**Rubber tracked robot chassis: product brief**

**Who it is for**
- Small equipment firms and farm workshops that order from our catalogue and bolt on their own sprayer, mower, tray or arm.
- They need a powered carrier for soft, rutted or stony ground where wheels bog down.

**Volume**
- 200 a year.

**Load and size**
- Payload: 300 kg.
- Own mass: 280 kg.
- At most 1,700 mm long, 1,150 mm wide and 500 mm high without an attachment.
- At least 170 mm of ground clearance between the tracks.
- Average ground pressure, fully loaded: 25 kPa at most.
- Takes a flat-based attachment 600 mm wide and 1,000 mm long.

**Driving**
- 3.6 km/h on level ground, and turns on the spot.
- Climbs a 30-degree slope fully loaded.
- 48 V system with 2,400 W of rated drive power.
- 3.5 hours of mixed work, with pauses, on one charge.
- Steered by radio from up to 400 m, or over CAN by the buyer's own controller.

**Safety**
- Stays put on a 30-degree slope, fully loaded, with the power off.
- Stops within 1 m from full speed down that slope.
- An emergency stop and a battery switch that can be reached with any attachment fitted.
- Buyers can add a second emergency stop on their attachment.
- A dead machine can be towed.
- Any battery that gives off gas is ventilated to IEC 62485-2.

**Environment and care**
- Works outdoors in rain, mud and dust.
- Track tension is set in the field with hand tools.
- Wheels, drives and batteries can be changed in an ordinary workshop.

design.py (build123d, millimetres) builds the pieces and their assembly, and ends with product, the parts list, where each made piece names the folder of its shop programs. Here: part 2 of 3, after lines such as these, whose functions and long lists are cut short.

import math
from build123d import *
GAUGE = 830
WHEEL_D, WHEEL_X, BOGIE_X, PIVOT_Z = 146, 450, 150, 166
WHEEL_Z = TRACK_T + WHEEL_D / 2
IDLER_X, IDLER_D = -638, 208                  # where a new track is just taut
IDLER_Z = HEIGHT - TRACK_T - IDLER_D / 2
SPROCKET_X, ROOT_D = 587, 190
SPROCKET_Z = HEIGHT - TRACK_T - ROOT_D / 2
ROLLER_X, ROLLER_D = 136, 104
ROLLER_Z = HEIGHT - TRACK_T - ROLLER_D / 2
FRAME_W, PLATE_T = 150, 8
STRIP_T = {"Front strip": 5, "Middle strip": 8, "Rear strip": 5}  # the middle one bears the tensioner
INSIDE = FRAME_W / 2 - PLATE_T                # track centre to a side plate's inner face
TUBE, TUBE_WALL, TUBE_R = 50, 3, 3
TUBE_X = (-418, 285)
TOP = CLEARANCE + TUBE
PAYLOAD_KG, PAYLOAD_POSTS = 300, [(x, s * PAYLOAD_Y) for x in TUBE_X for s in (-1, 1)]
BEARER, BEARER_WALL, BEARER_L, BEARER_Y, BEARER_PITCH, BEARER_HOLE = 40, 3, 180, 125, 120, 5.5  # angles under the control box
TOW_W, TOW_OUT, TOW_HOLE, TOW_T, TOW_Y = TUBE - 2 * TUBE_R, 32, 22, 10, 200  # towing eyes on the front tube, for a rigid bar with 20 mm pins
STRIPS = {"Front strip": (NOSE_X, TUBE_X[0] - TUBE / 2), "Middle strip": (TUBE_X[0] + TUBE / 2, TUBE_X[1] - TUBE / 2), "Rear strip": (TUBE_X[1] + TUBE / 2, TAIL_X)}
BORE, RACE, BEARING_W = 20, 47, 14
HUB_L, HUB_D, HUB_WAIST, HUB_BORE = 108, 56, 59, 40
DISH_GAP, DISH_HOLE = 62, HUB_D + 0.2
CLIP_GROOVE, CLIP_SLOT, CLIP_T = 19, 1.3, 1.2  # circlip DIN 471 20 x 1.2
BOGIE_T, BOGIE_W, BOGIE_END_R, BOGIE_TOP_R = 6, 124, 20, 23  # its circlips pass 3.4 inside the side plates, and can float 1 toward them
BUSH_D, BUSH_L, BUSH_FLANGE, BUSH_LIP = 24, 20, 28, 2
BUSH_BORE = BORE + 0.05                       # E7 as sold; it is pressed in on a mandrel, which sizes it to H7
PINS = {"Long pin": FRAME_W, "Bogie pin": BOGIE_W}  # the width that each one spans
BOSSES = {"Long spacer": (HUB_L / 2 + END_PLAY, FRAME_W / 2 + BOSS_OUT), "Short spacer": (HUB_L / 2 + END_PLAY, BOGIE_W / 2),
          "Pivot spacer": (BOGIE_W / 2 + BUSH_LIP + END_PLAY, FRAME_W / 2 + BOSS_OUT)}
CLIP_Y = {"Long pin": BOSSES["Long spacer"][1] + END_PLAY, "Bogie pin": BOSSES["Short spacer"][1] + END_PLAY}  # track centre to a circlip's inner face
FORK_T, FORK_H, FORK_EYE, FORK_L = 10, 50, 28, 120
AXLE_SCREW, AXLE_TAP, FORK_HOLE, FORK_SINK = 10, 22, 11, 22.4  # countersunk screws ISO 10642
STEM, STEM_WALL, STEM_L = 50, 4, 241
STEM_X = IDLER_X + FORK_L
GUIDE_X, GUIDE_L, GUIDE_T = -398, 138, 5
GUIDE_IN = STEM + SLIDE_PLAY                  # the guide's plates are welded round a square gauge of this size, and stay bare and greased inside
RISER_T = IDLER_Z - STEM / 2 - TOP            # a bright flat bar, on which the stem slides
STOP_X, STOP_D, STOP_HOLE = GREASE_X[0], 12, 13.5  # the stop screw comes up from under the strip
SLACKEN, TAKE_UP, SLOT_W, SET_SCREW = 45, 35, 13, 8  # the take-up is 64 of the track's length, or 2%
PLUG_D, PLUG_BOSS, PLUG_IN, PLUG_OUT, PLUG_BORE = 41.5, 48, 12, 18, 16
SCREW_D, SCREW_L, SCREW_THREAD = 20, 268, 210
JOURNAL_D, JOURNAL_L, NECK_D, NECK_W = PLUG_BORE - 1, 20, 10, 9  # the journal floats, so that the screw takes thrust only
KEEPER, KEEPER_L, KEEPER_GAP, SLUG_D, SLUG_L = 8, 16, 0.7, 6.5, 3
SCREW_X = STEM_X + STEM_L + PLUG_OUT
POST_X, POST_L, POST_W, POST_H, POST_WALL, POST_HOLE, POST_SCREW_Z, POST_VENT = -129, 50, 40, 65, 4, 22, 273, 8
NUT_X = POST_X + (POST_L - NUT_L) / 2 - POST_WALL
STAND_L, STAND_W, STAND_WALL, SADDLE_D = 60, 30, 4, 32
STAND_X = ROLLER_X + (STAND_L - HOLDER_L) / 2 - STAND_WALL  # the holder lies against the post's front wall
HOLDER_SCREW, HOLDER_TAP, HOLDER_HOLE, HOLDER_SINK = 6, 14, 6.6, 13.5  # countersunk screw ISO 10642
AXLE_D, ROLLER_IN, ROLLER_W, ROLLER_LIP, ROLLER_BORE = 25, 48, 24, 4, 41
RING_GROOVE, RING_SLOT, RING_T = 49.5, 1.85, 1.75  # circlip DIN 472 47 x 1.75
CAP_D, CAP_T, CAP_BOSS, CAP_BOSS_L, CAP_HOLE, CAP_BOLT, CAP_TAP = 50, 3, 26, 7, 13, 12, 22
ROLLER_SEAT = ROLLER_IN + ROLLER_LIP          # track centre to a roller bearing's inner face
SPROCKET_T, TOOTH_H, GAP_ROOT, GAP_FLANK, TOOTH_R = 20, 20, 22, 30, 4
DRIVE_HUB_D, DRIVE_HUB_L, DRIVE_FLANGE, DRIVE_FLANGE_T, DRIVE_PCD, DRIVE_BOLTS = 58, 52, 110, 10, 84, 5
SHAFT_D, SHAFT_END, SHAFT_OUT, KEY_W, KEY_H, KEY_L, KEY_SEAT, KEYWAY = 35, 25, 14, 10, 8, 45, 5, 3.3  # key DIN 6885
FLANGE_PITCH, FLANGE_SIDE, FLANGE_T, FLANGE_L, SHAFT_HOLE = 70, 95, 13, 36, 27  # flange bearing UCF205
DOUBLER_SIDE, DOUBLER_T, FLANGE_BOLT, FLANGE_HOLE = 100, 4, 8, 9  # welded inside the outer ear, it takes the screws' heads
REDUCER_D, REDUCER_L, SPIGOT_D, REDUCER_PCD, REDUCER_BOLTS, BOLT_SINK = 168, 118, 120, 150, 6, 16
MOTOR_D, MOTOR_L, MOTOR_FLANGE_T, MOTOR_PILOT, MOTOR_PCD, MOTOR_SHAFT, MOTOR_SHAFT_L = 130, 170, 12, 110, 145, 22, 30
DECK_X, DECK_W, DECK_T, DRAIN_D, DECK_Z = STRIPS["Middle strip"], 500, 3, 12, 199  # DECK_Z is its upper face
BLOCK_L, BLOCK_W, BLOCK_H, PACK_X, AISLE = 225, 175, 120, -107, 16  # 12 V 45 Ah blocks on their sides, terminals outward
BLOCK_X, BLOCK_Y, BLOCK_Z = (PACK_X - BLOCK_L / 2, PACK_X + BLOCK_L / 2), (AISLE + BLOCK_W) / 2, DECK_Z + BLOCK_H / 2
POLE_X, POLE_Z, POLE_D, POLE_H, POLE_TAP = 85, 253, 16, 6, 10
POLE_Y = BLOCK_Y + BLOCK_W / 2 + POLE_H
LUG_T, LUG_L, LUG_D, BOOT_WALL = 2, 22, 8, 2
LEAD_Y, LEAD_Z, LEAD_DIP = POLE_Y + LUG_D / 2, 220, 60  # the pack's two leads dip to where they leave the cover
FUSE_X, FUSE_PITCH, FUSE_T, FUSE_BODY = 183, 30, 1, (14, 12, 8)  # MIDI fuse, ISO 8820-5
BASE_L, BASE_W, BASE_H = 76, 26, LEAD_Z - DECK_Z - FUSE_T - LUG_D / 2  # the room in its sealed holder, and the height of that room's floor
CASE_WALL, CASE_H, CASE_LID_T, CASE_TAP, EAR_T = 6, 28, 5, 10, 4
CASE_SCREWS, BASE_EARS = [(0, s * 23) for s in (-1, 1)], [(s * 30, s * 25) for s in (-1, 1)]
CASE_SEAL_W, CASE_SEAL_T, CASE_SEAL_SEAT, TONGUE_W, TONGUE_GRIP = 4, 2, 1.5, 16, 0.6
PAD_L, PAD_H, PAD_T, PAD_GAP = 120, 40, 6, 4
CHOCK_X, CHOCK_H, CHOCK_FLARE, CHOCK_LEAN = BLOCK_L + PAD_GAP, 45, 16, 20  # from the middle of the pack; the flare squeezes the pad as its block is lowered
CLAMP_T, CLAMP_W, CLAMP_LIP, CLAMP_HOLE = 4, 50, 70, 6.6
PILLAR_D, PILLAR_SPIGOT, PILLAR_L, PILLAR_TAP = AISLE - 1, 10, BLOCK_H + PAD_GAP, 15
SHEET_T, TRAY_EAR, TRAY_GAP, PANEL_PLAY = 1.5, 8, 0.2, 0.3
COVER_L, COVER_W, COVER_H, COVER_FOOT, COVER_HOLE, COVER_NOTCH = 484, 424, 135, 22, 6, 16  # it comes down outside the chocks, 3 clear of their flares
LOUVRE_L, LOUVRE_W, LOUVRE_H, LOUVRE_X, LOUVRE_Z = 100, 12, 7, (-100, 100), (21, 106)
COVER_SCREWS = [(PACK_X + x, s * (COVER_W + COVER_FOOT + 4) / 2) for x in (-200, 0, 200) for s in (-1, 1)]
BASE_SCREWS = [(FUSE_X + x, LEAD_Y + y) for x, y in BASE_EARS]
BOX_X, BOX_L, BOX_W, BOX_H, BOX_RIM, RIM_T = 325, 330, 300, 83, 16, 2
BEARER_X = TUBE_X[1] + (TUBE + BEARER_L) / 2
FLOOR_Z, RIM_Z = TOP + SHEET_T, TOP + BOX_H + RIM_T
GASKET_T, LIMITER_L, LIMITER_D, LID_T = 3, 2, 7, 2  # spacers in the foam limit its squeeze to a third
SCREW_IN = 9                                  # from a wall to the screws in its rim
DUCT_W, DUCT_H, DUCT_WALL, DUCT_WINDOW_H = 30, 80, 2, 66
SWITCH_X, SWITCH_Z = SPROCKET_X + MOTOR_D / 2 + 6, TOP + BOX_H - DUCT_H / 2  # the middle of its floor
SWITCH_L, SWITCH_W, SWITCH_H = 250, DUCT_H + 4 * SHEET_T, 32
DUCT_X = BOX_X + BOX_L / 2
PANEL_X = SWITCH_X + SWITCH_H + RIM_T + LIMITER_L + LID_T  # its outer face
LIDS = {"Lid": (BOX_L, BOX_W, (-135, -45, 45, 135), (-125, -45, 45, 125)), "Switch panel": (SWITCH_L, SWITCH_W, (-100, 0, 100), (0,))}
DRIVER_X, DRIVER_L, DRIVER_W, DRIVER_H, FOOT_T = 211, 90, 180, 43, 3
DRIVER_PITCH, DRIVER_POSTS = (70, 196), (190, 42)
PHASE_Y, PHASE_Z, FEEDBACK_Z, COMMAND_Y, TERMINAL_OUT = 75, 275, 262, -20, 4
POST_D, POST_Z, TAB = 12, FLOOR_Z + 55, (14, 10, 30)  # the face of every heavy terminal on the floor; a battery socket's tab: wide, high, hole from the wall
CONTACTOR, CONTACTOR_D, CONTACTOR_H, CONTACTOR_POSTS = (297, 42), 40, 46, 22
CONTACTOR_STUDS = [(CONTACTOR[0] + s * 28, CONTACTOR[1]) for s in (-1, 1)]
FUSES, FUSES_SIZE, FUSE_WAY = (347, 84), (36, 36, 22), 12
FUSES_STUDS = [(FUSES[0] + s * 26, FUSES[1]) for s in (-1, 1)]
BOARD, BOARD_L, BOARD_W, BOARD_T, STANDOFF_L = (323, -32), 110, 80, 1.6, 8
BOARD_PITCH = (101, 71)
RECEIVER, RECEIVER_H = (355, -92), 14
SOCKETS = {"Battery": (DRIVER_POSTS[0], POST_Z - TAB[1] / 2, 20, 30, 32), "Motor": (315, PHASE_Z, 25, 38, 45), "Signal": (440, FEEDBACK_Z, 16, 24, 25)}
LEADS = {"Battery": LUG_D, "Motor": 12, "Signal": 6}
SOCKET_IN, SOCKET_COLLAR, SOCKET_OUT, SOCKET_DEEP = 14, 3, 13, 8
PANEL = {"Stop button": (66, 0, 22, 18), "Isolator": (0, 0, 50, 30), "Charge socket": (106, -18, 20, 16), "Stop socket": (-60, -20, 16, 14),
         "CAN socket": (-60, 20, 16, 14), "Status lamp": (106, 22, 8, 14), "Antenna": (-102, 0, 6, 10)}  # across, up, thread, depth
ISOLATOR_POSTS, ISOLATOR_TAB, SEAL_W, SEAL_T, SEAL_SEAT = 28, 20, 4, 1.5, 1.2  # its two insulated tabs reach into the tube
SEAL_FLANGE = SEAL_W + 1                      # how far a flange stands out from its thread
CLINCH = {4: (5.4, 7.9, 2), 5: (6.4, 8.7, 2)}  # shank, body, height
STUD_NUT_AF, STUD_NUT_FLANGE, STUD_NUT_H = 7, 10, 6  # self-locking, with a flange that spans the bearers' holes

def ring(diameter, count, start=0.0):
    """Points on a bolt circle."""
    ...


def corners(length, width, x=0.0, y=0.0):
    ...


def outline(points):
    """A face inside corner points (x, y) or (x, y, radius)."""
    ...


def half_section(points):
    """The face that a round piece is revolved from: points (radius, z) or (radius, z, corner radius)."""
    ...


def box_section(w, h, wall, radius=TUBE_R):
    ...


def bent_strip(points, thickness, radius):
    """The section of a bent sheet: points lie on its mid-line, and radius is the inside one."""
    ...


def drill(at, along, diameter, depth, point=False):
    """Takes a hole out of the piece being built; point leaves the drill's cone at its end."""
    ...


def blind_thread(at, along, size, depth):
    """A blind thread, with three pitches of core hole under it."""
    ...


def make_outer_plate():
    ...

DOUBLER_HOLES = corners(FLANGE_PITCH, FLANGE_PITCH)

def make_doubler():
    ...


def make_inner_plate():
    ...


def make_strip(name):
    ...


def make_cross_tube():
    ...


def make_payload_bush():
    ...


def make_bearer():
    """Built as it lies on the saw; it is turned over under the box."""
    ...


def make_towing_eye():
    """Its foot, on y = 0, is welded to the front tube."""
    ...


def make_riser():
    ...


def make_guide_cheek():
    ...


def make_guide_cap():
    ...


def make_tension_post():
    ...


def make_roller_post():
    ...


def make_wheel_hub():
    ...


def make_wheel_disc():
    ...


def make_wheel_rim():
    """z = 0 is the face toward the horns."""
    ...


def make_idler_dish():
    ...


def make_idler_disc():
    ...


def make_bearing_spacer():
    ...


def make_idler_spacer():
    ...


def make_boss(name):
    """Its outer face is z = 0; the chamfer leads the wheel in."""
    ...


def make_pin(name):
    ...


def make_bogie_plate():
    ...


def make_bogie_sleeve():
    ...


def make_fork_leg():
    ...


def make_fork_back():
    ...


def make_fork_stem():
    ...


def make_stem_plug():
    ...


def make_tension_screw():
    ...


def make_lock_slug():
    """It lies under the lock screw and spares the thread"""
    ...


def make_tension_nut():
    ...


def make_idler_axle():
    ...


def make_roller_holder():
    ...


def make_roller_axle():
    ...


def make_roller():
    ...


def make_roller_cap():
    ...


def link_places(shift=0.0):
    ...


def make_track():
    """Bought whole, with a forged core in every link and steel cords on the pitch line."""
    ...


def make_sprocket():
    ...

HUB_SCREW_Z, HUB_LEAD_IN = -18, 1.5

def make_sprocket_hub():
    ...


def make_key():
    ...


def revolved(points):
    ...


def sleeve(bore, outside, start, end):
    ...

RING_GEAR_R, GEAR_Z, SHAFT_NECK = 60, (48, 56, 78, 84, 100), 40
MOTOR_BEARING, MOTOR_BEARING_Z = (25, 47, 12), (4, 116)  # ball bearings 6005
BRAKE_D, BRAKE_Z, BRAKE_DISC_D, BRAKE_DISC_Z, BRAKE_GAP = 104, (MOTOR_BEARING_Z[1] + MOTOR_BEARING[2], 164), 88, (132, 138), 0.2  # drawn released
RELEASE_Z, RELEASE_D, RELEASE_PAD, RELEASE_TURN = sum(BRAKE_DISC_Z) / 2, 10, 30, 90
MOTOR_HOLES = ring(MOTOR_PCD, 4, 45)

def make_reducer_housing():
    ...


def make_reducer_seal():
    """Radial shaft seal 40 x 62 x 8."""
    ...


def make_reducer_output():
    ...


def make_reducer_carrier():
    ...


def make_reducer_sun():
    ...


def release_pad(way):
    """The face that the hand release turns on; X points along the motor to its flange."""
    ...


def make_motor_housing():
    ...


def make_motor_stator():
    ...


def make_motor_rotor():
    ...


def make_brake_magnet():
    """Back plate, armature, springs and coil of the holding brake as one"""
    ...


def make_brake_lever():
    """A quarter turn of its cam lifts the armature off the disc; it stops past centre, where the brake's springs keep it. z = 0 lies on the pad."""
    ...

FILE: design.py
def make_brake_plug():
    return revolved([(0, -8), (RELEASE_D / 2, -8), (RELEASE_D / 2, 0), (RELEASE_D / 2 + 2, 0), (RELEASE_D / 2 + 2, 1.5), (0, 1.5)])


def make_brake_disc():
    """Its hub is splined to the rotor"""
    bore, r, (near, far) = MOTOR_BEARING[0] / 2, BRAKE_DISC_D / 2, BRAKE_DISC_Z
    return revolved([(bore, near), (r, near), (r, far), (18, far), (18, far + 12), (bore, far + 12)])


def make_flange_housing():
    with BuildPart() as housing:
        with BuildSketch():
            RectangleRounded(FLANGE_SIDE, FLANGE_SIDE, (FLANGE_SIDE - FLANGE_PITCH) / 2)
        extrude(amount=FLANGE_T)
        revolve(half_section([(0, 1), (35, 1), (34, 27, 4), (0, 27)]), Axis.Z)
        Hole(34.1 / 2)
        with Locations(corners(FLANGE_PITCH, FLANGE_PITCH)):
            Hole(12 / 2)
    return housing.part


RING_SCREW_Z = FLANGE_L - 4.5


def make_flange_ring():
    with BuildPart() as insert:
        revolve(half_section([(SHAFT_END / 2, 2), (17, 2), (17, FLANGE_L), (SHAFT_END / 2 + 1, FLANGE_L), (SHAFT_END / 2, FLANGE_L - 1)]), Axis.Z)
        drill((-17, 0, RING_SCREW_Z), (1, 0, 0), 6, 17)
    return insert.part


# ================================================================ deck, battery and control box
def folded(half, thickness):
    """The section of a sheet that is folded alike on both sides, from the mid-line of one side."""
    return bent_strip([(-y, z) for y, z in reversed(half)] + half, thickness, thickness)


DECK_LINE = [((DECK_W - DECK_T) / 2, -DECK_T / 2), ((DECK_W - DECK_T) / 2, TOP - DECK_Z)]
DECK_NUTS = COVER_SCREWS + BASE_SCREWS
DECK_HOLES = {CLINCH[5][0]: DECK_NUTS, PILLAR_SPIGOT + PANEL_PLAY: [(x, 0) for x in BLOCK_X], DRAIN_D: [(x, 0) for x in (-360, PACK_X, 200)]}


def make_deck():
    with BuildPart() as deck:
        extrude(Plane.YZ.offset(DECK_X[0]) * folded(DECK_LINE, DECK_T), DECK_X[1] - DECK_X[0])
        for size, places in DECK_HOLES.items():
            with Locations(places):
                Hole(size / 2)
    return deck.part


CLAMP_LINE = [(AISLE / 2 + BLOCK_W + CLAMP_T / 2 + 0.5, z) for z in (CLAMP_T / 2, -CLAMP_LIP)]


def make_battery_clamp():
    with BuildPart() as clamp:
        extrude(Plane.YZ * folded(CLAMP_LINE, CLAMP_T), CLAMP_W / 2, both=True)
        Hole(CLAMP_HOLE / 2)
    return clamp.part


def make_clamp_pillar():
    r, spigot = PILLAR_D / 2, PILLAR_SPIGOT / 2
    with BuildPart() as pillar:
        revolve(half_section([(0, -DECK_T), (spigot - 0.5, -DECK_T), (spigot, 0.5 - DECK_T), (spigot, 0), (r, 0), (r, PILLAR_L), (0, PILLAR_L)]), Axis.Z)
        blind_thread((0, 0, PILLAR_L), (0, 0, -1), 6, PILLAR_TAP)
    return pillar.part


def tray_line(size, height, rim):
    """The mid-line of one wall of a folded box, and of its outward rim."""
    t, wall = SHEET_T, (size - SHEET_T) / 2
    return [(wall, t / 2), (wall, height - t / 2), (size / 2 + rim, height - t / 2)] if rim else [(wall, t / 2), (wall, height)]


def tray(length, width, height, rims):
    """A folded box, open upward, floor on z = 0; rims: those of the walls across X and across Y. Ears close the corners."""
    t = SHEET_T
    with BuildPart() as box:
        for plane, size, span, rim in ((Plane.XZ, length, width, rims[0]), (Plane.YZ, width, length, rims[1])):
            extrude(plane * folded(tray_line(size, height, rim), t), span / 2 - 2 * t, both=True)
            with BuildSketch(plane):
                with Locations([(s * (size - t) / 2, TRAY_EAR) for s in (-1, 1)]):
                    Rectangle(t, height - TRAY_EAR * (2 if rim else 1), align=(Align.CENTER, Align.MIN))
            extrude(amount=span / 2 - t - TRAY_GAP, both=True)
    return box.part


def make_battery_pad():
    with BuildPart() as pad:
        with BuildSketch():
            Rectangle(PAD_H, PAD_L)
        extrude(amount=PAD_T)
    return pad.part


def make_chock():
    """Built as it is bent: the pad bears on z = 0, and x = 0 stands on the deck."""
    lean, z = math.radians(CHOCK_LEAN), DECK_T / 2
    line = [(0, z), (CHOCK_H, z), (CHOCK_H + CHOCK_FLARE * math.cos(lean), z + CHOCK_FLARE * math.sin(lean))]
    with BuildPart() as chock:
        extrude(Plane.XZ * bent_strip(line, DECK_T, DECK_T), PAD_L / 2, both=True)
    return chock.part


def arch(width, height):
    """An outline that stands on y = 0, round about (0, height)."""
    with BuildSketch(mode=Mode.PRIVATE) as face:
        Rectangle(width, height, align=(Align.CENTER, Align.MIN))
        with Locations((0, height)):
            Circle(width / 2)
    return face.sketch


def hood():
    """A louvre's outer shape, on z = 0; its mouth looks along -y."""
    with BuildPart(mode=Mode.PRIVATE) as shape:
        extrude(Plane.YZ * outline([(-LOUVRE_W / 2, 0), (LOUVRE_W / 2, 0), (-LOUVRE_W / 2, LOUVRE_H)]), LOUVRE_L / 2, both=True)
        extrude(Plane.XZ * outline([(-LOUVRE_L / 2, 0), (LOUVRE_L / 2, 0), (LOUVRE_L / 2 - LOUVRE_H, LOUVRE_H), (LOUVRE_H - LOUVRE_L / 2, LOUVRE_H)]), LOUVRE_W, both=True, mode=Mode.INTERSECT)
    return shape.part


def make_battery_cover():
    """Built as it is folded, open upward; it is turned over onto the deck, so that the louvres open downward."""
    shape = hood()
    louvres = [Plane((x, s * COVER_W / 2, z), x_dir=(s, 0, 0), z_dir=(0, s, 0)).location for s in (-1, 1) for x in LOUVRE_X for z in LOUVRE_Z]
    with BuildPart() as cover:
        add(tray(COVER_L, COVER_W, COVER_H, (0, COVER_FOOT)))
        add([place * shape for place in louvres])
        add([place * Pos(0, 0, -SHEET_T) * shape for place in louvres], mode=Mode.SUBTRACT)
        with BuildSketch(Plane.YZ.offset(COVER_L / 2)):
            with Locations([(s * LEAD_Y, COVER_H) for s in (-1, 1)]):
                add(arch(COVER_NOTCH, LEAD_Z - DECK_Z), rotation=180)
        extrude(amount=-SHEET_T, mode=Mode.SUBTRACT)
        with Locations([(x - PACK_X, y) for x, y in COVER_SCREWS]):
            Hole(COVER_HOLE / 2)
    return cover.part


def make_lead_grommet():
    """The cover's notch slides down into its groove."""
    height = LEAD_Z - DECK_Z
    with BuildPart() as grommet:
        extrude(Plane.YZ * arch(COVER_NOTCH, height), SHEET_T / 2, both=True)
        for way in (-1, 1):
            extrude(Plane.YZ.offset(way * SHEET_T / 2) * arch(COVER_NOTCH + 5, height), way * 2)
        drill((-5, 0, height), (1, 0, 0), LUG_D + 1, 10)
    return grommet.part


DRIVER_STUDS, BOARD_HOLES, BOX_STUDS = corners(*DRIVER_PITCH, DRIVER_X), corners(*BOARD_PITCH), corners(BEARER_PITCH, 2 * BEARER_Y, BEARER_X)
FLOOR_STUDS, STANDOFFS = DRIVER_STUDS + CONTACTOR_STUDS + FUSES_STUDS, [(BOARD[0] + x, BOARD[1] + y) for x, y in BOARD_HOLES]
FLOOR_HOLES = {4: FLOOR_STUDS + BOX_STUDS, 4.2: STANDOFFS}


def duct_window():
    with BuildSketch(mode=Mode.PRIVATE) as window:
        RectangleRounded(DUCT_W - 2 * DUCT_WALL, DUCT_WINDOW_H, 2)
    return window.sketch


def make_control_box():
    with BuildPart() as box:
        add(tray(BOX_L, BOX_W, BOX_H, (0, 0)))  # corner seams and reliefs are welded tight; drawn as folded
        for size, places in FLOOR_HOLES.items():
            with Locations([(x - BOX_X, y) for x, y in places]):
                Hole(size / 2)
        for x, z, size, _, _ in SOCKETS.values():
            drill((x - BOX_X, -BOX_W / 2, z - TOP), (0, 1, 0), size + PANEL_PLAY, BOX_W)
        extrude(Plane.YZ.offset(BOX_L / 2) * Pos(0, SWITCH_Z - TOP) * duct_window(), -SHEET_T, mode=Mode.SUBTRACT)
    return box.part


def make_cable_duct():
    with BuildPart() as duct:
        extrude(Plane.YZ * box_section(DUCT_W, DUCT_H, DUCT_WALL), SWITCH_X - DUCT_X)
    return duct.part


def make_switch_box():
    with BuildPart() as box:
        add(tray(SWITCH_L, SWITCH_W, SWITCH_H, (0, 0)))  # corner seams and reliefs are welded tight; drawn as folded
        extrude(duct_window(), SHEET_T, mode=Mode.SUBTRACT)
    return box.part


def lid_screws(name):
    length, width, sides, ends = LIDS[name]
    return [(x, s * (width / 2 + SCREW_IN)) for x in sides for s in (-1, 1)] + [(s * (length / 2 + SCREW_IN), y) for y in ends for s in (-1, 1)]


def lid_plate(name, thickness, hole):
    length, width = LIDS[name][:2]
    with BuildPart() as plate:
        with BuildSketch():
            RectangleRounded(length + 2 * BOX_RIM, width + 2 * BOX_RIM, 10)
        extrude(amount=thickness)
        with Locations(lid_screws(name)):
            Hole(hole / 2)
    return plate.part


def rim_ring(name, thickness, hole):
    length, width = LIDS[name][:2]
    with BuildPart() as rim:
        add(lid_plate(name, thickness, hole))
        with BuildSketch():
            RectangleRounded(length - 2 * SHEET_T, width - 2 * SHEET_T, 3)
        extrude(amount=thickness, mode=Mode.SUBTRACT)
    return rim.part


def make_box_rim():
    return rim_ring("Lid", RIM_T, CLINCH[4][0])


def make_panel_rim():
    return rim_ring("Switch panel", RIM_T, CLINCH[4][0])


def make_lid():
    return lid_plate("Lid", LID_T, 4.5)


def make_switch_panel():
    with BuildPart() as panel:
        add(lid_plate("Switch panel", LID_T, 4.5))
        for x, y, size, _ in PANEL.values():
            with Locations((x, y)):
                Hole((size + PANEL_PLAY) / 2)
    return panel.part


def make_lid_gasket():
    return rim_ring("Lid", GASKET_T, LIMITER_D + PANEL_PLAY)


def make_panel_gasket():
    return rim_ring("Switch panel", GASKET_T, LIMITER_D + PANEL_PLAY)


def make_control_board():
    with BuildPart() as board:
        with BuildSketch():
            Rectangle(BOARD_L, BOARD_W)
        extrude(amount=BOARD_T)
        with Locations(BOARD_HOLES):
            Hole(3.2 / 2)
    return board.part


# The heavy terminals of the bought units, each in its own piece's coordinates: the middle of the face that a lug lies on, and the way it faces
POSTS = {"Battery": [((s * POLE_X, BLOCK_W / 2 + POLE_H, POLE_Z - BLOCK_Z), (0, 1, 0)) for s in (-1, 1)],
         "Fuse holder": [((s * FUSE_PITCH / 2, 0, BASE_H), (0, 0, 1)) for s in (-1, 1)],
         "Motor driver": [((DRIVER_POSTS[0] - DRIVER_X, s * DRIVER_POSTS[1], POST_Z - FLOOR_Z), (0, 0, 1)) for s in (-1, 1)],
         "Contactor": [((0, s * CONTACTOR_POSTS / 2, POST_Z - FLOOR_Z), (0, 0, 1)) for s in (-1, 1)],
         "Isolator": [(((TAB[1] - LUG_D) / 2, s * ISOLATOR_POSTS / 2, -PANEL["Isolator"][3] - ISOLATOR_TAB), (1, 0, 0)) for s in (-1, 1)],
         "Battery socket": [((0, TAB[1] / 2, -TAB[2]), (0, 1, 0))]}


def posts(name, diameter=POST_D, height=POST_D):
    """Adds a unit's terminals, tapped M6, to the piece being built."""
    for at, way in POSTS[name]:
        if height:
            with BuildSketch(Plane(at, z_dir=way), mode=Mode.PRIVATE) as face:
                Circle(diameter / 2)
            extrude(face.sketch, -height)
        drill(at, -Vector(way), 6, POLE_TAP)


def make_battery():
    with BuildPart() as block:
        Box(BLOCK_L, BLOCK_W, BLOCK_H)
        fillet(block.edges(), 4)
        posts("Battery", POLE_D, POLE_H)
    return block.part


def make_pole_boot():
    """A rubber cap that grips the pole, with a hood over the lug; z = 0 is the pole's face."""
    grip, roof = POLE_D / 2 - 0.2, LUG_D + 0.5
    with BuildPart() as boot:
        for grow, mode in ((BOOT_WALL, Mode.ADD), (0, Mode.SUBTRACT)):
            with BuildSketch(Plane.XY.offset(-POLE_H)):
                Circle(grip + grow)
                Rectangle(LUG_L, roof + 2 * grow, align=(Align.MIN, Align.CENTER))
            extrude(amount=POLE_H + roof + grow, mode=mode)
    return boot.part


def fuse_case(height):
    """Adds the outline that the fuse's holder and its cover share to the piece being built."""
    with BuildSketch(mode=Mode.PRIVATE) as face:
        RectangleRounded(BASE_L + 2 * CASE_WALL, BASE_W + 2 * CASE_WALL, 4)
        SlotCenterToCenter(math.dist(*CASE_SCREWS), 10, rotation=90)
    extrude(face.sketch, height)


def tongues(width, thickness, mode):
    """Where the leads pass the holder's end walls: from the rim down, and round under the lead."""
    for way in (-1, 1):
        with BuildSketch(Plane.YZ.offset(way * BASE_L / 2), mode=Mode.PRIVATE) as face:
            with Locations((0, CASE_H)):
                add(arch(width, CASE_H - LEAD_Z + DECK_Z), rotation=180)
                Rectangle(width, width, align=(Align.CENTER, Align.MIN), mode=Mode.SUBTRACT)
        extrude(face.sketch, thickness, dir=(way, 0, 0), mode=mode)


def make_fuse_holder():
    """An insulating tub with two separate inserts, so that the fuse is the only way from one to the other."""
    with BuildPart() as base:
        fuse_case(CASE_H)
        with BuildSketch():
            with Locations([(x, y - math.copysign(6, y)) for x, y in BASE_EARS]):
                SlotCenterToCenter(12, 12, rotation=90)
        extrude(amount=EAR_T)
        with Locations((0, 0, BASE_H)):
            Box(BASE_L, BASE_W, CASE_H, align=(Align.CENTER, Align.CENTER, Align.MIN), mode=Mode.SUBTRACT)
            Box(*(size + 2 for size in FUSE_BODY), mode=Mode.SUBTRACT)
        tongues(TONGUE_W, CASE_SEAL_W, Mode.SUBTRACT)
        tongues(LUG_D + 2, CASE_WALL, Mode.SUBTRACT)
        posts("Fuse holder", height=0)
        with Locations(BASE_EARS):
            Hole(5.5 / 2)
        for x, y in CASE_SCREWS:
            drill((x, y, CASE_H), (0, 0, -1), 4, CASE_TAP)
    return base.part


def make_fuse_seal():
    """The cover's gasket, in one with two tongues that are threaded on the leads before the lugs are crimped; its bores are drawn stretched on them"""
    with BuildPart() as seal:
        with BuildSketch(Plane.XY.offset(CASE_H)):
            RectangleRounded(BASE_L + 2 * CASE_SEAL_W, BASE_W + 2 * CASE_SEAL_W, 2)
            Rectangle(BASE_L, BASE_W, mode=Mode.SUBTRACT)
        extrude(amount=CASE_SEAL_T)
        tongues(TONGUE_W + TONGUE_GRIP, CASE_SEAL_W, Mode.ADD)
        drill((-BASE_L, 0, LEAD_Z - DECK_Z), (1, 0, 0), LUG_D, 2 * BASE_L)
    return seal.part


def make_fuse_cover():
    """It lands on the holder's rim with the gasket squeezed by a quarter."""
    with BuildPart() as cover:
        fuse_case(CASE_LID_T)
        with BuildSketch():
            RectangleRounded(BASE_L + 2 * CASE_SEAL_W, BASE_W + 2 * CASE_SEAL_W, 2)
        extrude(amount=CASE_SEAL_SEAT, mode=Mode.SUBTRACT)
        with Locations(CASE_SCREWS):
            Hole(4.5 / 2)
    return cover.part


def make_fuse():
    with BuildPart() as fuse:
        Box(FUSE_PITCH + 11, FUSE_BODY[1], FUSE_T, align=(Align.CENTER, Align.CENTER, Align.MIN))
        Box(*FUSE_BODY)
        with GridLocations(FUSE_PITCH, 0, 2, 1):
            Hole(6.4 / 2)
    return fuse.part


def make_driver():
    with BuildPart() as driver:
        Box(DRIVER_L, DRIVER_W + 28, FOOT_T, align=(Align.CENTER, Align.CENTER, Align.MIN))
        Box(DRIVER_L, DRIVER_W, DRIVER_H, align=(Align.CENTER, Align.CENTER, Align.MIN))
        posts("Motor driver")
        for y, width in ((-PHASE_Y, 28), (PHASE_Y, 28), (COMMAND_Y, 16)):
            with Locations((DRIVER_L / 2, y, PHASE_Z - FLOOR_Z)):
                Box(2 * TERMINAL_OUT, width, 14)
        with Locations([(0, s * DRIVER_W / 2, FEEDBACK_Z - FLOOR_Z) for s in (-1, 1)]):
            Box(16, 2 * TERMINAL_OUT, 10)
        with Locations([(x - DRIVER_X, y) for x, y in DRIVER_STUDS]):
            Hole(4.5 / 2)
    return driver.part


def make_contactor():
    with BuildPart() as contactor:
        with BuildSketch():
            SlotOverall(68, 14)
        extrude(amount=FOOT_T)
        Cylinder(CONTACTOR_D / 2, CONTACTOR_H, align=(Align.CENTER, Align.CENTER, Align.MIN))
        posts("Contactor")
        with Locations([(x - CONTACTOR[0], 0) for x, _ in CONTACTOR_STUDS]):
            Hole(4.5 / 2)
    return contactor.part


def make_receiver():
    with BuildPart() as receiver:
        Box(46, 26, RECEIVER_H, align=(Align.CENTER, Align.CENTER, Align.MIN))
        fillet(receiver.edges().filter_by(Axis.Z), 3)
    return receiver.part


def make_lug():
    with BuildPart() as lug:
        with BuildSketch():
            Circle(7)
            Rectangle(LUG_L, LUG_D - 1, align=(Align.MIN, Align.CENTER))
        extrude(amount=LUG_T)
        with BuildSketch(Plane.YZ.offset(LUG_L)):
            with Locations((0, LUG_D / 2)):
                Circle(LUG_D / 2 - 0.1)
        extrude(amount=-LUG_L / 2)
        Hole(6.4 / 2)
    return lug.part


def make_fuse_block():
    with BuildPart() as block:
        with BuildSketch():
            SlotOverall(64, 14)
        extrude(amount=FOOT_T)
        Box(*FUSES_SIZE, align=(Align.CENTER, Align.CENTER, Align.MIN))
        with Locations([(x - FUSES[0], 0) for x, _ in FUSES_STUDS]):
            Hole(4.5 / 2)
    return block.part


# Panel parts and sockets go in from outside: the panel's face is z = 0, each has a flat seal let into its flange, and a nut holds it from behind.
def make_seal(size):
    return sleeve(size, size + 2 * SEAL_W, 0, SEAL_T)


def seal_seat(size):
    """Takes the seal's recess out of the piece being built."""
    revolve(half_section([(size / 2, 0), (size / 2 + SEAL_W, 0), (size / 2 + SEAL_W, SEAL_SEAT), (size / 2, SEAL_SEAT)]), Axis.Z, mode=Mode.SUBTRACT)


def make_panel_part(name):
    r, depth = PANEL[name][2] / 2, PANEL[name][3]
    flange = r + SEAL_FLANGE
    head = {"Stop button": [(flange, 0), (flange, 7), (9, 7), (9, 13), (20, 13), (20, 23, 6), (0, 25)], "Isolator": [(flange, 0), (flange, 8, 3), (12, 8), (12, 12), (0, 12)],
            "Antenna": [(17, 0), (16, 14, 5), (0, 14)], "Status lamp": [(flange, 0), (flange, 2), (r, 2), (r, 6, 3), (0, 6)]}
    with BuildPart() as part:
        revolve(half_section([(0, -depth), (r - 0.5, -depth), (r, 0.5 - depth), (r, 0), *head.get(name, [(flange, 0), (flange, 2), (r + 1, 2), (r + 1, 9, 2), (0, 9)])]), Axis.Z)
        seal_seat(PANEL[name][2])
        if name == "Isolator":
            with BuildSketch(Plane.XY.offset(12)):
                SlotOverall(50, 10)
            extrude(amount=10)
            with Locations([(x, y, -depth) for (x, y, _), _ in POSTS[name]]):
                Box(TAB[1], TAB[0], ISOLATOR_TAB + POST_D / 2, align=(Align.MAX, Align.CENTER, Align.MAX))
            posts(name, height=0)
    return part.part


def keyed(diameter):
    """The section of a plug's insert: its flat lets it in one way only."""
    with BuildSketch(mode=Mode.PRIVATE) as face:
        Circle(diameter / 2)
        with Locations((diameter / 2 - 2, 0)):
            Rectangle(diameter, diameter, align=(Align.MIN, Align.CENTER), mode=Mode.SUBTRACT)
    return Plane.XY.offset(SOCKET_OUT) * face.sketch


def make_socket(name):
    size = SOCKETS[name][2]
    with BuildPart() as socket:
        revolve(half_section([(0, -SOCKET_IN), (size / 2, -SOCKET_IN), (size / 2, SOCKET_OUT - 0.5), (size / 2 - 0.5, SOCKET_OUT), (0, SOCKET_OUT)]), Axis.Z)
        hexagon(size + 2 * SEAL_FLANGE, 0, SOCKET_COLLAR)
        seal_seat(size)
        extrude(keyed(size - 6), -SOCKET_DEEP, mode=Mode.SUBTRACT)
        if name == "Battery":
            Box(TAB[0], TAB[1], TAB[2] + POST_D / 2, align=(Align.CENTER, Align.CENTER, Align.MAX))
            posts("Battery socket", height=0)
    return socket.part


def make_plug(name):
    """Drawn as it sits on its socket, its coupling ring and its body as one"""
    (_, _, size, out, tail), lead = SOCKETS[name], LEADS[name]
    r, mouth, top = size / 2, SOCKET_COLLAR + 1, out + lead / 2 + 6
    with BuildPart() as plug:
        revolve(half_section([(0, SOCKET_OUT), (r, SOCKET_OUT), (r, mouth), (r + 3.5, mouth), (r + 3.5, SOCKET_OUT + 3), (r + 1, SOCKET_OUT + 3), (r + 1, top, 4), (0, top)]), Axis.Z)
        extrude(keyed(size - 6.2), 1 - SOCKET_DEEP)
        with BuildSketch(Plane.YZ):
            with Locations((0, out)):
                Circle(lead / 2 + 3)
        extrude(amount=tail)
    return plug.part


def make_nut(size, across, height):
    with BuildPart() as nut:
        hexagon(across, 0, height)
        Hole(size / 2)
    return nut.part


def make_clinch_nut(size):
    neck, body, height = CLINCH[size]
    return revolved([(size / 2, -0.9), (neck / 2, -0.9), (neck / 2, 0), (body / 2, 0), (body / 2, height), (size / 2, height)])


# ================================================================ standard parts
def hexagon(across, z, depth, mode=Mode.ADD):
    with BuildSketch(Plane.XY.offset(z), mode=Mode.PRIVATE) as face:
        RegularPolygon(across / 2, 6, major_radius=False)
    extrude(face.sketch, depth, mode=mode)


HEX_KEY = {3: 2.5, 4: 3, 5: 4, 6: 5, 8: 6, 10: 8, 12: 10}


def shank(d, length):
    return [(0, -length), (d / 2 - 0.5, -length), (d / 2, 0.5 - length)]


def make_cap_screw(d, length):
    r = {3: 5.5, 4: 7, 5: 8.5, 6: 10, 8: 13, 10: 16, 12: 18}[d] / 2
    with BuildPart() as screw:
        revolve(half_section([*shank(d, length), (d / 2, 0), (r, 0), (r, 0.9 * d), (r - 0.1 * d, d), (0, d)]), Axis.Z)
        hexagon(HEX_KEY[d], d, -0.55 * d, Mode.SUBTRACT)
    return screw.part


def make_button_screw(d, length, across, height):
    with BuildPart() as screw:
        revolve(half_section([*shank(d, length), (d / 2, 0), (across / 2, 0), (across / 2, height, height - 0.4), (0, height)]), Axis.Z)
        hexagon(HEX_KEY[d] - 1, height, -0.35 * d, Mode.SUBTRACT)
    return screw.part


def make_flange_nut(d, across, flange, height):
    with BuildPart() as nut:
        revolve(half_section([(0, 0), (flange / 2, 0), (flange / 2, 1.2), (across / 2, 2.5), (0, 2.5)]), Axis.Z)
        hexagon(across, 0, height)
        Hole(d / 2)
    return nut.part


def make_sunk_screw(d, length):
    with BuildPart() as screw:
        revolve(half_section([*shank(d, length), (d / 2, -0.62 * d), (1.12 * d, 0), (0, 0)]), Axis.Z)
        hexagon(0.6 * d, 0, -0.44 * d, Mode.SUBTRACT)
    return screw.part


def make_set_screw(d, length):
    with BuildPart() as screw:
        revolve(half_section([*shank(d, length), (d / 2, 0), (0, 0)]), Axis.Z)
        hexagon(d / 2, 0, -0.39 * d, Mode.SUBTRACT)
    return screw.part


def make_hex_bolt(d, length, across, height):
    with BuildPart() as bolt:
        hexagon(across, 0, height)
        revolve(half_section([(0, 0), (across * 0.6, 0), (across * 0.6, height - across * 0.06), (across / 2, height), (0, height)]), Axis.Z, mode=Mode.INTERSECT)
        revolve(half_section([*shank(d, length), (d / 2, 0), (0, 0)]), Axis.Z)
    return bolt.part


def make_circlip(bore, outside, thickness, gap):
    with BuildPart() as clip:
        with BuildSketch():
            Circle(outside / 2)
            Circle(bore / 2, mode=Mode.SUBTRACT)
            Rectangle(gap, outside, align=(Align.CENTER, Align.MIN), mode=Mode.SUBTRACT)
        extrude(amount=thickness)
    return clip.part


def make_bush():
    return revolved([(BUSH_BORE / 2, BUSH_LIP - BUSH_L), (BUSH_D / 2 - 0.4, BUSH_LIP - BUSH_L), (BUSH_D / 2 + 0.02, BUSH_LIP - BUSH_L + 1), (BUSH_D / 2 + 0.02, 0), (BUSH_FLANGE / 2, 0),
                     (BUSH_FLANGE / 2, BUSH_LIP), (BUSH_BORE / 2, BUSH_LIP)])


# ================================================================ places
SIDES = (-1, 1)                               # left, right
SIDE_NAMES = ("left", "right")
HUBS = [(-WHEEL_X, WHEEL_Z), (-BOGIE_X, WHEEL_Z), (BOGIE_X, WHEEL_Z), (WHEEL_X, WHEEL_Z), (IDLER_X, IDLER_Z)]
ROAD, FIXED, ROCKING = HUBS[:4], [HUBS[0], HUBS[3]], HUBS[1:3]
IDLER, SPROCKET, ROLLER, PIVOT = HUBS[4], (SPROCKET_X, SPROCKET_Z), (ROLLER_X, ROLLER_Z), (0, PIVOT_Z)
MESH = next(angle for place in link_places() if place.position.X > SPROCKET_X for angle in [math.degrees(math.atan2(place.position.X - SPROCKET_X, place.position.Z - SPROCKET_Z))])


def upright(side, x, z, y=0.0):
    return Location((x, side * GAUGE / 2 + y, z))


def across(side, at, y=0.0, way=-1):
    """On a cross axle at (x, z), y from the track's centre, with the piece's Z toward way."""
    return upright(side, *at, y) * Rot(-90 * way, 0, 0)


def pairs(centres, y):
    """Both ends of each axle on both sides, Z outward."""
    return [across(s, at, way * y, way) for s in SIDES for at in centres for way in (-1, 1)]


def each(centres):
    return [across(s, at) for s in SIDES for at in centres]


def inward(side, z, turn=0.0):
    """On the sprocket's axis, z inward from the track's centre."""
    return upright(side, *SPROCKET, -side * z) * Rot(0, turn, 0) * Rot(90 * side, 0, 0)


def driven(side, z=0.0):
    return inward(side, z, MESH - 90)


def along(side, x):
    return upright(side, x, IDLER_Z) * Rot(0, 90, 0)


def names(piece, *numbers):
    return [f"{piece}-{n}" for n in numbers]


def share(piece, k, count):
    """The k-th lot of count copies."""
    return names(piece, *range(k * count + 1, (k + 1) * count + 1))


if __name__ == "__main__":
    UP, DOWN, AHEAD, ASTERN = [0, 0, 1], [0, 0, -1], [-1, 0, 0], [1, 0, 0]
    outer_plate, inner_plate, riser, guide_cheek, guide_cap = make_outer_plate(), make_inner_plate(), make_riser(), make_guide_cheek(), make_guide_cap()
    cross_tube, doubler, payload_bush, chock, bearer = make_cross_tube(), make_doubler(), make_payload_bush(), make_chock(), make_bearer()
    towing_eye = make_towing_eye()
    strips = {name: make_strip(name) for name in STRIPS}

    bosses, bearing_spacer, idler_spacer = {name: make_boss(name) for name in BOSSES}, make_bearing_spacer(), make_idler_spacer()
    pins = {name: make_pin(name) for name in PINS}
    tension_post, roller_post, tension_nut, tension_screw = make_tension_post(), make_roller_post(), make_tension_nut(), make_tension_screw()
    hub, wheel_disc, wheel_rim = make_wheel_hub(), make_wheel_disc(), make_wheel_rim()
    idler_dish, idler_disc, idler_axle = make_idler_dish(), make_idler_disc(), make_idler_axle()
    bogie_plate, bogie_sleeve, bush = make_bogie_plate(), make_bogie_sleeve(), make_bush()
    fork_leg, fork_back, stem, plug = make_fork_leg(), make_fork_back(), make_fork_stem(), make_stem_plug()
    holder, roller_axle, roller, roller_cap = make_roller_holder(), make_roller_axle(), make_roller(), make_roller_cap()
    track = make_track()
    sprocket, sprocket_hub, key = make_sprocket(), make_sprocket_hub(), make_key()
    reducer_housing, reducer_output, reducer_carrier, reducer_sun = make_reducer_housing(), make_reducer_output(), make_reducer_carrier(), make_reducer_sun()
    reducer_bearing, reducer_seal = sleeve(SHAFT_NECK + 0.04, 80, 0, 18), make_reducer_seal()
    motor_housing, motor_stator, motor_rotor, encoder = make_motor_housing(), make_motor_stator(), make_motor_rotor(), sleeve(10.2, 48, MOTOR_L + 2, MOTOR_L + 22)
    motor_bearing, brake_magnet, brake_disc = sleeve(MOTOR_BEARING[0] + 0.04, MOTOR_BEARING[1], 0, MOTOR_BEARING[2]), make_brake_magnet(), make_brake_disc()
    brake_lever, brake_plug, flange_housing, flange_ring = make_brake_lever(), make_brake_plug(), make_flange_housing(), make_flange_ring()
    inner_ring, outer_ring = sleeve(BORE, 28.6, 0, BEARING_W), sleeve(29.2, RACE, 0, BEARING_W)
    pin_clip, bore_clip = make_circlip(CLIP_GROOVE, 24.2, CLIP_T, 2), make_circlip(41, RING_GROOVE, RING_T, 10)
    m12x30, m10x30, m8x110, m8x25 = make_cap_screw(STOP_D, 30), make_cap_screw(10, 30), make_cap_screw(8, 110), make_cap_screw(8, 25)
    axle_screw, cap_bolt = make_sunk_screw(AXLE_SCREW, 25), make_hex_bolt(CAP_BOLT, 25, 18, 7.5)
    holder_screw, flange_screw, flange_nut = make_sunk_screw(HOLDER_SCREW, 16), make_cap_screw(FLANGE_BOLT, 30), make_flange_nut(FLANGE_BOLT, 13, 17.9, 8)
    set_screw, keeper, ring_screw, slug = make_set_screw(SET_SCREW, 8), make_set_screw(KEEPER, KEEPER_L), make_set_screw(6, 6), make_lock_slug()
    battery, battery_clamp, battery_pad, pillar = make_battery(), make_battery_clamp(), make_battery_pad(), make_clamp_pillar()
    lug, boot, grommet, pole_bolt, fuse_screw = make_lug(), make_pole_boot(), make_lead_grommet(), make_hex_bolt(6, 10, 10, 4), make_hex_bolt(6, 12, 10, 4)
    sockets, plugs = {name: make_socket(name) for name in SOCKETS}, {name: make_plug(name) for name in SOCKETS}
    NUTTED = {**{name: sizes[2] for name, sizes in PANEL.items()}, **{f"{name} socket": sizes[2] for name, sizes in SOCKETS.items()}}
    panel_nuts = {name: make_nut(size, size + (2 if size < 10 else 5), 3) for name, size in NUTTED.items()}
    seals = {name: make_seal(size) for name, size in NUTTED.items()}
    clinch = {size: make_clinch_nut(size) for size in CLINCH}
    stud, stud_nut, standoff = revolved([(0, 0), (2, 0), (2, 11.5), (1.5, 12), (0, 12)]), make_flange_nut(4, STUD_NUT_AF, STUD_NUT_FLANGE, STUD_NUT_H), sleeve(3, 4.2, 0, STANDOFF_L)
    m3x6, m4x8, m5x8, m5x12, clamp_screw = make_cap_screw(3, 6), make_cap_screw(4, 8), make_cap_screw(5, 8), make_cap_screw(5, 12), make_button_screw(6, 16, 10.5, 3.3)
    limiter, m4x12 = sleeve(4.3, LIMITER_D, 0, LIMITER_L), make_cap_screw(4, 12)
    motor_z, flange_z, board_z = FRAME_W / 2 + REDUCER_L, DOUBLER_T - INSIDE, TOP + STANDOFF_L
    turned_over = Rot(180, 0, 0)
    end_pads = [Location((PACK_X + end * BLOCK_L, s * BLOCK_Y, DECK_Z + 4 + PAD_H / 2), (0, 90 * end, 0)) for s in SIDES for end in (-1, 1)]
    top_pads = [Location((x, s * BLOCK_Y, DECK_Z + BLOCK_H)) for s in SIDES for x in BLOCK_X]
    fuse_base = Location((FUSE_X, LEAD_Y, DECK_Z))

    def bossed(name, centres):
        return [place * turned_over for place in pairs(centres, BOSSES[name][1])]

    def in_wall(name):
        x, z = SOCKETS[name][:2]
        return [Location(Plane((x, s * BOX_W / 2, z), x_dir=ASTERN, z_dir=(0, s, 0))) for s in SIDES]

    def aft(x):
        return Location(Plane((x, 0, SWITCH_Z), x_dir=(0, 1, 0), z_dir=ASTERN))

    def on_panel(name):
        return aft(PANEL_X) * Pos(*PANEL[name][:2])

    def behind(place, wall):
        return place * Pos(0, 0, -wall) * turned_over

    def terminal(at, facing, pointing):
        return Location(Plane(at, x_dir=pointing, z_dir=facing))

    # Where the lugs lie, left before right: the battery's poles from the front, the main fuse, and the heavy terminals in the box.
    dipped = (math.cos(math.radians(LEAD_DIP)), 0, -math.sin(math.radians(LEAD_DIP)))
    poles = [terminal((x, s * POLE_Y, POLE_Z), (0, s, 0), way) for s in SIDES for x, way in zip([x + end * POLE_X for x in BLOCK_X for end in (-1, 1)], (UP, UP, UP, dipped))]
    fuse_ends = [terminal((FUSE_X + end * FUSE_PITCH / 2, LEAD_Y, DECK_Z + BASE_H + FUSE_T), UP, (end, 0, 0)) for end in (-1, 1)]
    tabs = [terminal((DRIVER_POSTS[0], s * (BOX_W / 2 - TAB[2]), POST_Z), UP, ASTERN) for s in SIDES]
    driver_posts = [terminal((DRIVER_POSTS[0], s * DRIVER_POSTS[1], POST_Z), UP, ASTERN) for s in SIDES]
    contactor_posts = [terminal((CONTACTOR[0], CONTACTOR[1] + s * CONTACTOR_POSTS / 2, POST_Z), UP, (s, 0, 0)) for s in SIDES]
    isolator_posts = [terminal((on_panel("Isolator") * Pos(*at)).position, (0, 1, 0), AHEAD) for at, _ in POSTS["Isolator"]]
    bolted = poles + tabs + driver_posts + contactor_posts + isolator_posts
    rims = {"Lid": Location((BOX_X, 0, RIM_Z)), "Switch panel": aft(SWITCH_X + SWITCH_H + RIM_T)}  # the faces that the gaskets lie on
    rim_holes = [rims[name] * Pos(x, y) for name in LIDS for x, y in lid_screws(name)]

    assembly = Compound(children=[
        *[upright(s, 0, 0) * track for s in SIDES],  # Track
        *[across(s, (0, 0), s * (FRAME_W - PLATE_T) / 2) * outer_plate for s in SIDES],  # Outer plate
        *[across(s, (0, 0), -s * (FRAME_W - PLATE_T) / 2) * inner_plate for s in SIDES],  # Inner plate
        *[upright(s, sum(STRIPS["Front strip"]) / 2, TOP - STRIP_T["Front strip"]) * strips["Front strip"] for s in SIDES],  # Front strip
        *[upright(s, sum(STRIPS["Middle strip"]) / 2, TOP - STRIP_T["Middle strip"]) * strips["Middle strip"] for s in SIDES],  # Middle strip
        *[upright(s, sum(STRIPS["Rear strip"]) / 2, TOP - STRIP_T["Rear strip"]) * strips["Rear strip"] for s in SIDES],  # Rear strip
        Location((TUBE_X[0], 0, TOP - TUBE / 2)) * cross_tube,  # Front tube-1
        Location((TUBE_X[1], 0, TOP - TUBE / 2)) * cross_tube,  # Rear tube-1
        *[Location((x, y, TOP)) * payload_bush for x, y in PAYLOAD_POSTS],  # Payload bush
        *[Location((BEARER_X, s * (BEARER_Y + BEARER / 2), TOP), (0, 0, 90 - 90 * s)) * turned_over * bearer for s in SIDES],  # Bearer
        *[Location(Plane((TUBE_X[0] - TUBE / 2, s * TOW_Y, TOP - TUBE / 2), x_dir=UP, z_dir=(0, -1, 0))) * towing_eye for s in SIDES],  # Towing eye
        *[inward(s, -INSIDE) * doubler for s in SIDES],  # Doubler
        *[upright(s, GUIDE_X, TOP + RISER_T / 2) * riser for s in SIDES],  # Guide riser
        *[place * guide_cheek for place in pairs([(GUIDE_X + GUIDE_L / 2, TOP + (RISER_T + GUIDE_IN) / 2)], GUIDE_IN / 2)],  # Guide cheek
        *[upright(s, GUIDE_X, TOP + RISER_T + GUIDE_IN) * guide_cap for s in SIDES],  # Guide cap
        *[upright(s, POST_X, TOP) * Rot(0, 0, 90 + 90 * s) * tension_post for s in SIDES],  # Tension post
        *[upright(s, STAND_X, TOP) * roller_post for s in SIDES],  # Roller post
        *[place * hub for place in each(HUBS)],  # Wheel hub
        *[place * wheel_disc for place in pairs(ROAD, DISH_GAP / 2)],  # Wheel disc
        *[place * wheel_rim for place in pairs(ROAD, DISH_GAP / 2)],  # Wheel rim
        *[place * Rot(180, 0, 0) * idler_dish for place in pairs([IDLER], DISH_GAP / 2)],  # Idler dish
        *[place * idler_disc for place in each([IDLER])],  # Idler disc
        *[place * inner_ring for place in pairs(HUBS, HUB_L / 2 - BEARING_W) + pairs([ROLLER], ROLLER_SEAT)],  # Bearing inner ring
        *[place * outer_ring for place in pairs(HUBS, HUB_L / 2 - BEARING_W) + pairs([ROLLER], ROLLER_SEAT)],  # Bearing outer ring
        *[place * bearing_spacer for place in each(HUBS)],  # Bearing spacer
        *[place * idler_spacer for place in pairs([IDLER], HUB_L / 2)],  # Idler spacer
        *[place * bosses["Long spacer"] for place in bossed("Long spacer", FIXED)],  # Long spacer
        *[place * bosses["Short spacer"] for place in bossed("Short spacer", ROCKING)],  # Short spacer
        *[place * bosses["Pivot spacer"] for place in bossed("Pivot spacer", [PIVOT])],  # Pivot spacer
        *[place * pins["Long pin"] for place in each([*FIXED, PIVOT])],  # Long pin
        *[place * pins["Bogie pin"] for place in each(ROCKING)],  # Bogie pin
        *[place * pin_clip for place in pairs([*FIXED, PIVOT], CLIP_Y["Long pin"]) + pairs(ROCKING, CLIP_Y["Bogie pin"])],  # Pin circlip
        *[across(s, PIVOT, way * (BOGIE_W - BOGIE_T) / 2) * bogie_plate for s in SIDES for way in (-1, 1)],  # Bogie plate
        *[place * bogie_sleeve for place in each([PIVOT])],  # Bogie sleeve
        *[place * bush for place in pairs([PIVOT], BOGIE_W / 2)],  # Bogie bush
        *[place * fork_leg for place in pairs([IDLER], INSIDE)],  # Fork leg
        *[along(s, STEM_X - FORK_T) * fork_back for s in SIDES],  # Fork back
        *[upright(s, STEM_X, IDLER_Z) * stem for s in SIDES],  # Fork stem
        *[along(s, STEM_X + STEM_L) * plug for s in SIDES],  # Stem plug
        *[upright(s, STEM_X + STEM_L + PLUG_OUT / 2, IDLER_Z - NECK_D / 2 - KEEPER_GAP - KEEPER_L) * turned_over * keeper for s in SIDES],  # Keeper screw
        *[place * idler_axle for place in each([IDLER])],  # Idler axle
        *[place * axle_screw for place in pairs([IDLER], INSIDE + FORK_T)],  # Axle screw
        *[along(s, SCREW_X) * tension_screw for s in SIDES],  # Tension screw
        *[upright(s, NUT_X, TOP) * tension_nut for s in SIDES],  # Tension nut
        *[upright(s, STOP_X, TOP - STRIP_T["Middle strip"]) * turned_over * m12x30 for s in SIDES],  # Stop screw
        *[upright(s, NUT_X, IDLER_Z + SCREW_D / 2) * slug for s in SIDES],  # Lock slug
        *[upright(s, NUT_X, IDLER_Z + SCREW_D / 2 + SLUG_L + 8) * set_screw for s in SIDES],  # Lock screw
        *[upright(s, STAND_X - STAND_L / 2, POST_SCREW_Z) * Rot(0, -90, 0) * holder_screw for s in SIDES],  # Holder screw
        *[place * holder for place in each([ROLLER])],  # Roller holder
        *[place * roller_axle for place in each([ROLLER])],  # Roller axle
        *[place * roller for place in pairs([ROLLER], ROLLER_IN)],  # Roller
        *[place * bore_clip for place in pairs([ROLLER], ROLLER_SEAT + BEARING_W)],  # Roller circlip
        *[place * roller_cap for place in pairs([ROLLER], ROLLER_SEAT + BEARING_W)],  # Roller cap
        *[place * cap_bolt for place in pairs([ROLLER], ROLLER_SEAT + BEARING_W + CAP_BOSS_L + CAP_T)],  # Cap bolt
        *[driven(s) * sprocket for s in SIDES],  # Sprocket
        *[driven(s) * sprocket_hub for s in SIDES],  # Sprocket hub
        *[driven(s, -SPROCKET_T / 2) * Pos(x, y) * Rot(180, 0, 0) * m10x30 for s in SIDES for x, y in ring(DRIVE_PCD, DRIVE_BOLTS, 180)],  # Sprocket screw
        *[driven(s) * key for s in SIDES],  # Key
        *[driven(s, HUB_SCREW_Z) * Pos(SHAFT_D / 2 - KEY_SEAT + KEY_H + 8, 0) * Rot(0, 90, 0) * set_screw for s in SIDES],  # Hub screw
        *[inward(s, flange_z) * flange_housing for s in SIDES],  # Flange bearing housing
        *[inward(s, flange_z) * flange_ring for s in SIDES],  # Flange bearing ring
        *[inward(s, flange_z + RING_SCREW_Z) * Pos(-SHAFT_END / 2 - 6, 0) * Rot(0, -90, 0) * ring_screw for s in SIDES],  # Ring screw
        *[inward(s, -INSIDE) * Pos(x, y) * turned_over * flange_screw for s in SIDES for x, y in DOUBLER_HOLES],  # Flange screw
        *[inward(s, flange_z + FLANGE_T) * Pos(x, y) * flange_nut for s in SIDES for x, y in DOUBLER_HOLES],  # Flange nut
        *[inward(s, FRAME_W / 2) * reducer_housing for s in SIDES],  # Reducer housing
        *[driven(s, FRAME_W / 2) * reducer_output for s in SIDES],  # Reducer output
        *[inward(s, FRAME_W / 2) * reducer_carrier for s in SIDES],  # Reducer carrier
        *[inward(s, FRAME_W / 2) * reducer_sun for s in SIDES],  # Reducer sun
        *[inward(s, FRAME_W / 2 + z) * reducer_bearing for s in SIDES for z in (4, 28)],  # Reducer bearing
        *[inward(s, FRAME_W / 2) * reducer_seal for s in SIDES],  # Reducer seal
        *[inward(s, motor_z - BOLT_SINK) * Pos(x, y) * m8x110 for s in SIDES for x, y in ring(REDUCER_PCD, REDUCER_BOLTS)],  # Reducer screw
        *[inward(s, motor_z) * motor_housing for s in SIDES],  # Motor housing
        *[inward(s, motor_z) * motor_stator for s in SIDES],  # Motor stator
        *[inward(s, motor_z) * motor_rotor for s in SIDES],  # Motor rotor
        *[inward(s, motor_z + z) * motor_bearing for s in SIDES for z in MOTOR_BEARING_Z],  # Motor bearing
        *[inward(s, motor_z) * encoder for s in SIDES],  # Motor encoder
        *[inward(s, motor_z) * brake_magnet for s in SIDES],  # Brake magnet
        *[inward(s, motor_z) * brake_disc for s in SIDES],  # Brake disc
        *[inward(s, motor_z) * release_pad(s).location * brake_lever for s in SIDES],  # Brake lever
        *[inward(s, motor_z) * release_pad(-s).location * brake_plug for s in SIDES],  # Brake plug
        *[inward(s, motor_z + MOTOR_FLANGE_T) * Pos(x, y) * m8x25 for s in SIDES for x, y in MOTOR_HOLES],  # Motor screw
        Location((0, 0, DECK_Z)) * make_deck(),  # Deck-1
        *[Location((x, y, DECK_Z - DECK_T)) * turned_over * clinch[5] for x, y in DECK_NUTS],  # Deck nut
        *[Location(Plane((PACK_X + end * CHOCK_X, s * BLOCK_Y, DECK_Z), x_dir=UP, z_dir=(end, 0, 0))) * chock for s in SIDES for end in (-1, 1)],  # Chock
        *[Location((x, 0, DECK_Z)) * pillar for x in BLOCK_X],  # Clamp pillar
        *[Location((x, s * BLOCK_Y, BLOCK_Z), (0, 0, 90 - 90 * s)) * battery for s in SIDES for x in BLOCK_X],  # Battery
        *[place * battery_pad for place in end_pads + top_pads],  # Battery pad
        *[Location((x, 0, DECK_Z + PILLAR_L)) * battery_clamp for x in BLOCK_X],  # Battery clamp
        *[Location((x, 0, DECK_Z + PILLAR_L + CLAMP_T)) * clamp_screw for x in BLOCK_X],  # Battery screw
        *[place * lug for place in bolted + fuse_ends],  # Cable lug
        *[place * Pos(0, 0, LUG_T) * pole_bolt for place in bolted],  # Pole bolt
        *[place * boot for place in poles],  # Pole boot
        fuse_base * make_fuse_holder(),  # Fuse holder-1
        *[Location((x, y, DECK_Z + EAR_T)) * m5x12 for x, y in BASE_SCREWS],  # Fuse holder screw
        fuse_base * Pos(0, 0, BASE_H) * make_fuse(),  # Main fuse-1
        *[place * Pos(0, 0, LUG_T) * fuse_screw for place in fuse_ends],  # Fuse screw
        fuse_base * make_fuse_seal(),  # Fuse seal-1
        fuse_base * Pos(0, 0, CASE_H) * make_fuse_cover(),  # Fuse cover-1
        *[fuse_base * Pos(x, y, CASE_H + CASE_LID_T) * m4x12 for x, y in CASE_SCREWS],  # Fuse cover screw
        *[Location((PACK_X + (COVER_L - SHEET_T) / 2, s * LEAD_Y, DECK_Z)) * grommet for s in SIDES],  # Lead grommet
        Location((PACK_X, 0, DECK_Z + COVER_H)) * turned_over * make_battery_cover(),  # Battery cover-1
        *[Location((x, y, DECK_Z + SHEET_T)) * m5x8 for x, y in COVER_SCREWS],  # Deck screw
        Location((BOX_X, 0, TOP)) * make_control_box(),  # Control box-1
        Location((BOX_X, 0, RIM_Z - RIM_T)) * make_box_rim(),  # Box rim-1
        Location((DUCT_X, 0, SWITCH_Z)) * make_cable_duct(),  # Cable duct-1
        aft(SWITCH_X) * make_switch_box(),  # Switch box-1
        aft(SWITCH_X + SWITCH_H) * make_panel_rim(),  # Panel rim-1
        *[behind(place, RIM_T) * clinch[4] for place in rim_holes],  # Rim nut
        *[Location((x, y, TOP)) * stud for x, y in FLOOR_STUDS],  # Stud
        *[Location((x, y, FLOOR_Z)) * turned_over * stud for x, y in BOX_STUDS],  # Stud
        *[Location((x, y, FLOOR_Z + FOOT_T)) * stud_nut for x, y in FLOOR_STUDS],  # Stud nut
        *[Location((x, y, TOP - BEARER_WALL)) * turned_over * stud_nut for x, y in BOX_STUDS],  # Stud nut
        *[Location((x, y, TOP)) * standoff for x, y in STANDOFFS],  # Standoff
        Location((*BOARD, board_z)) * make_control_board(),  # Control board-1
        *[Location((x, y, board_z + BOARD_T)) * m3x6 for x, y in STANDOFFS],  # Board screw
        Location((DRIVER_X, 0, FLOOR_Z)) * make_driver(),  # Motor driver-1
        Location((*CONTACTOR, FLOOR_Z)) * make_contactor(),  # Contactor-1
        Location((*FUSES, FLOOR_Z)) * make_fuse_block(),  # Fuse block-1
        Location((*RECEIVER, FLOOR_Z)) * make_receiver(),  # Receiver-1
        *[place * sockets["Battery"] for place in in_wall("Battery")],  # Battery socket
        *[place * sockets["Motor"] for place in in_wall("Motor")],  # Motor socket
        *[place * sockets["Signal"] for place in in_wall("Signal")],  # Signal socket
        *[place * seals["Battery socket"] for place in in_wall("Battery")],  # Battery socket seal
        *[place * seals["Motor socket"] for place in in_wall("Motor")],  # Motor socket seal
        *[place * seals["Signal socket"] for place in in_wall("Signal")],  # Signal socket seal
        *[behind(place, SHEET_T) * panel_nuts["Battery socket"] for place in in_wall("Battery")],  # Battery socket nut
        *[behind(place, SHEET_T) * panel_nuts["Motor socket"] for place in in_wall("Motor")],  # Motor socket nut
        *[behind(place, SHEET_T) * panel_nuts["Signal socket"] for place in in_wall("Signal")],  # Signal socket nut
        *[place * plugs["Battery"] for place in in_wall("Battery")],  # Battery plug
        *[place * plugs["Motor"] for place in in_wall("Motor")],  # Motor plug
        *[place * plugs["Signal"] for place in in_wall("Signal")],  # Signal plug
        rims["Lid"] * make_lid_gasket(),  # Lid gasket-1
        rims["Switch panel"] * make_panel_gasket(),  # Panel gasket-1
        rims["Lid"] * Pos(0, 0, LIMITER_L) * make_lid(),  # Lid-1
        rims["Switch panel"] * Pos(0, 0, LIMITER_L) * make_switch_panel(),  # Switch panel-1
        *[place * limiter for place in rim_holes],  # Lid spacer
        *[place * Pos(0, 0, LIMITER_L + LID_T) * m4x8 for place in rim_holes],  # Lid screw
        on_panel("Stop button") * make_panel_part("Stop button"),  # Stop button-1
        on_panel("Isolator") * make_panel_part("Isolator"),  # Isolator-1
        on_panel("Charge socket") * make_panel_part("Charge socket"),  # Charge socket-1
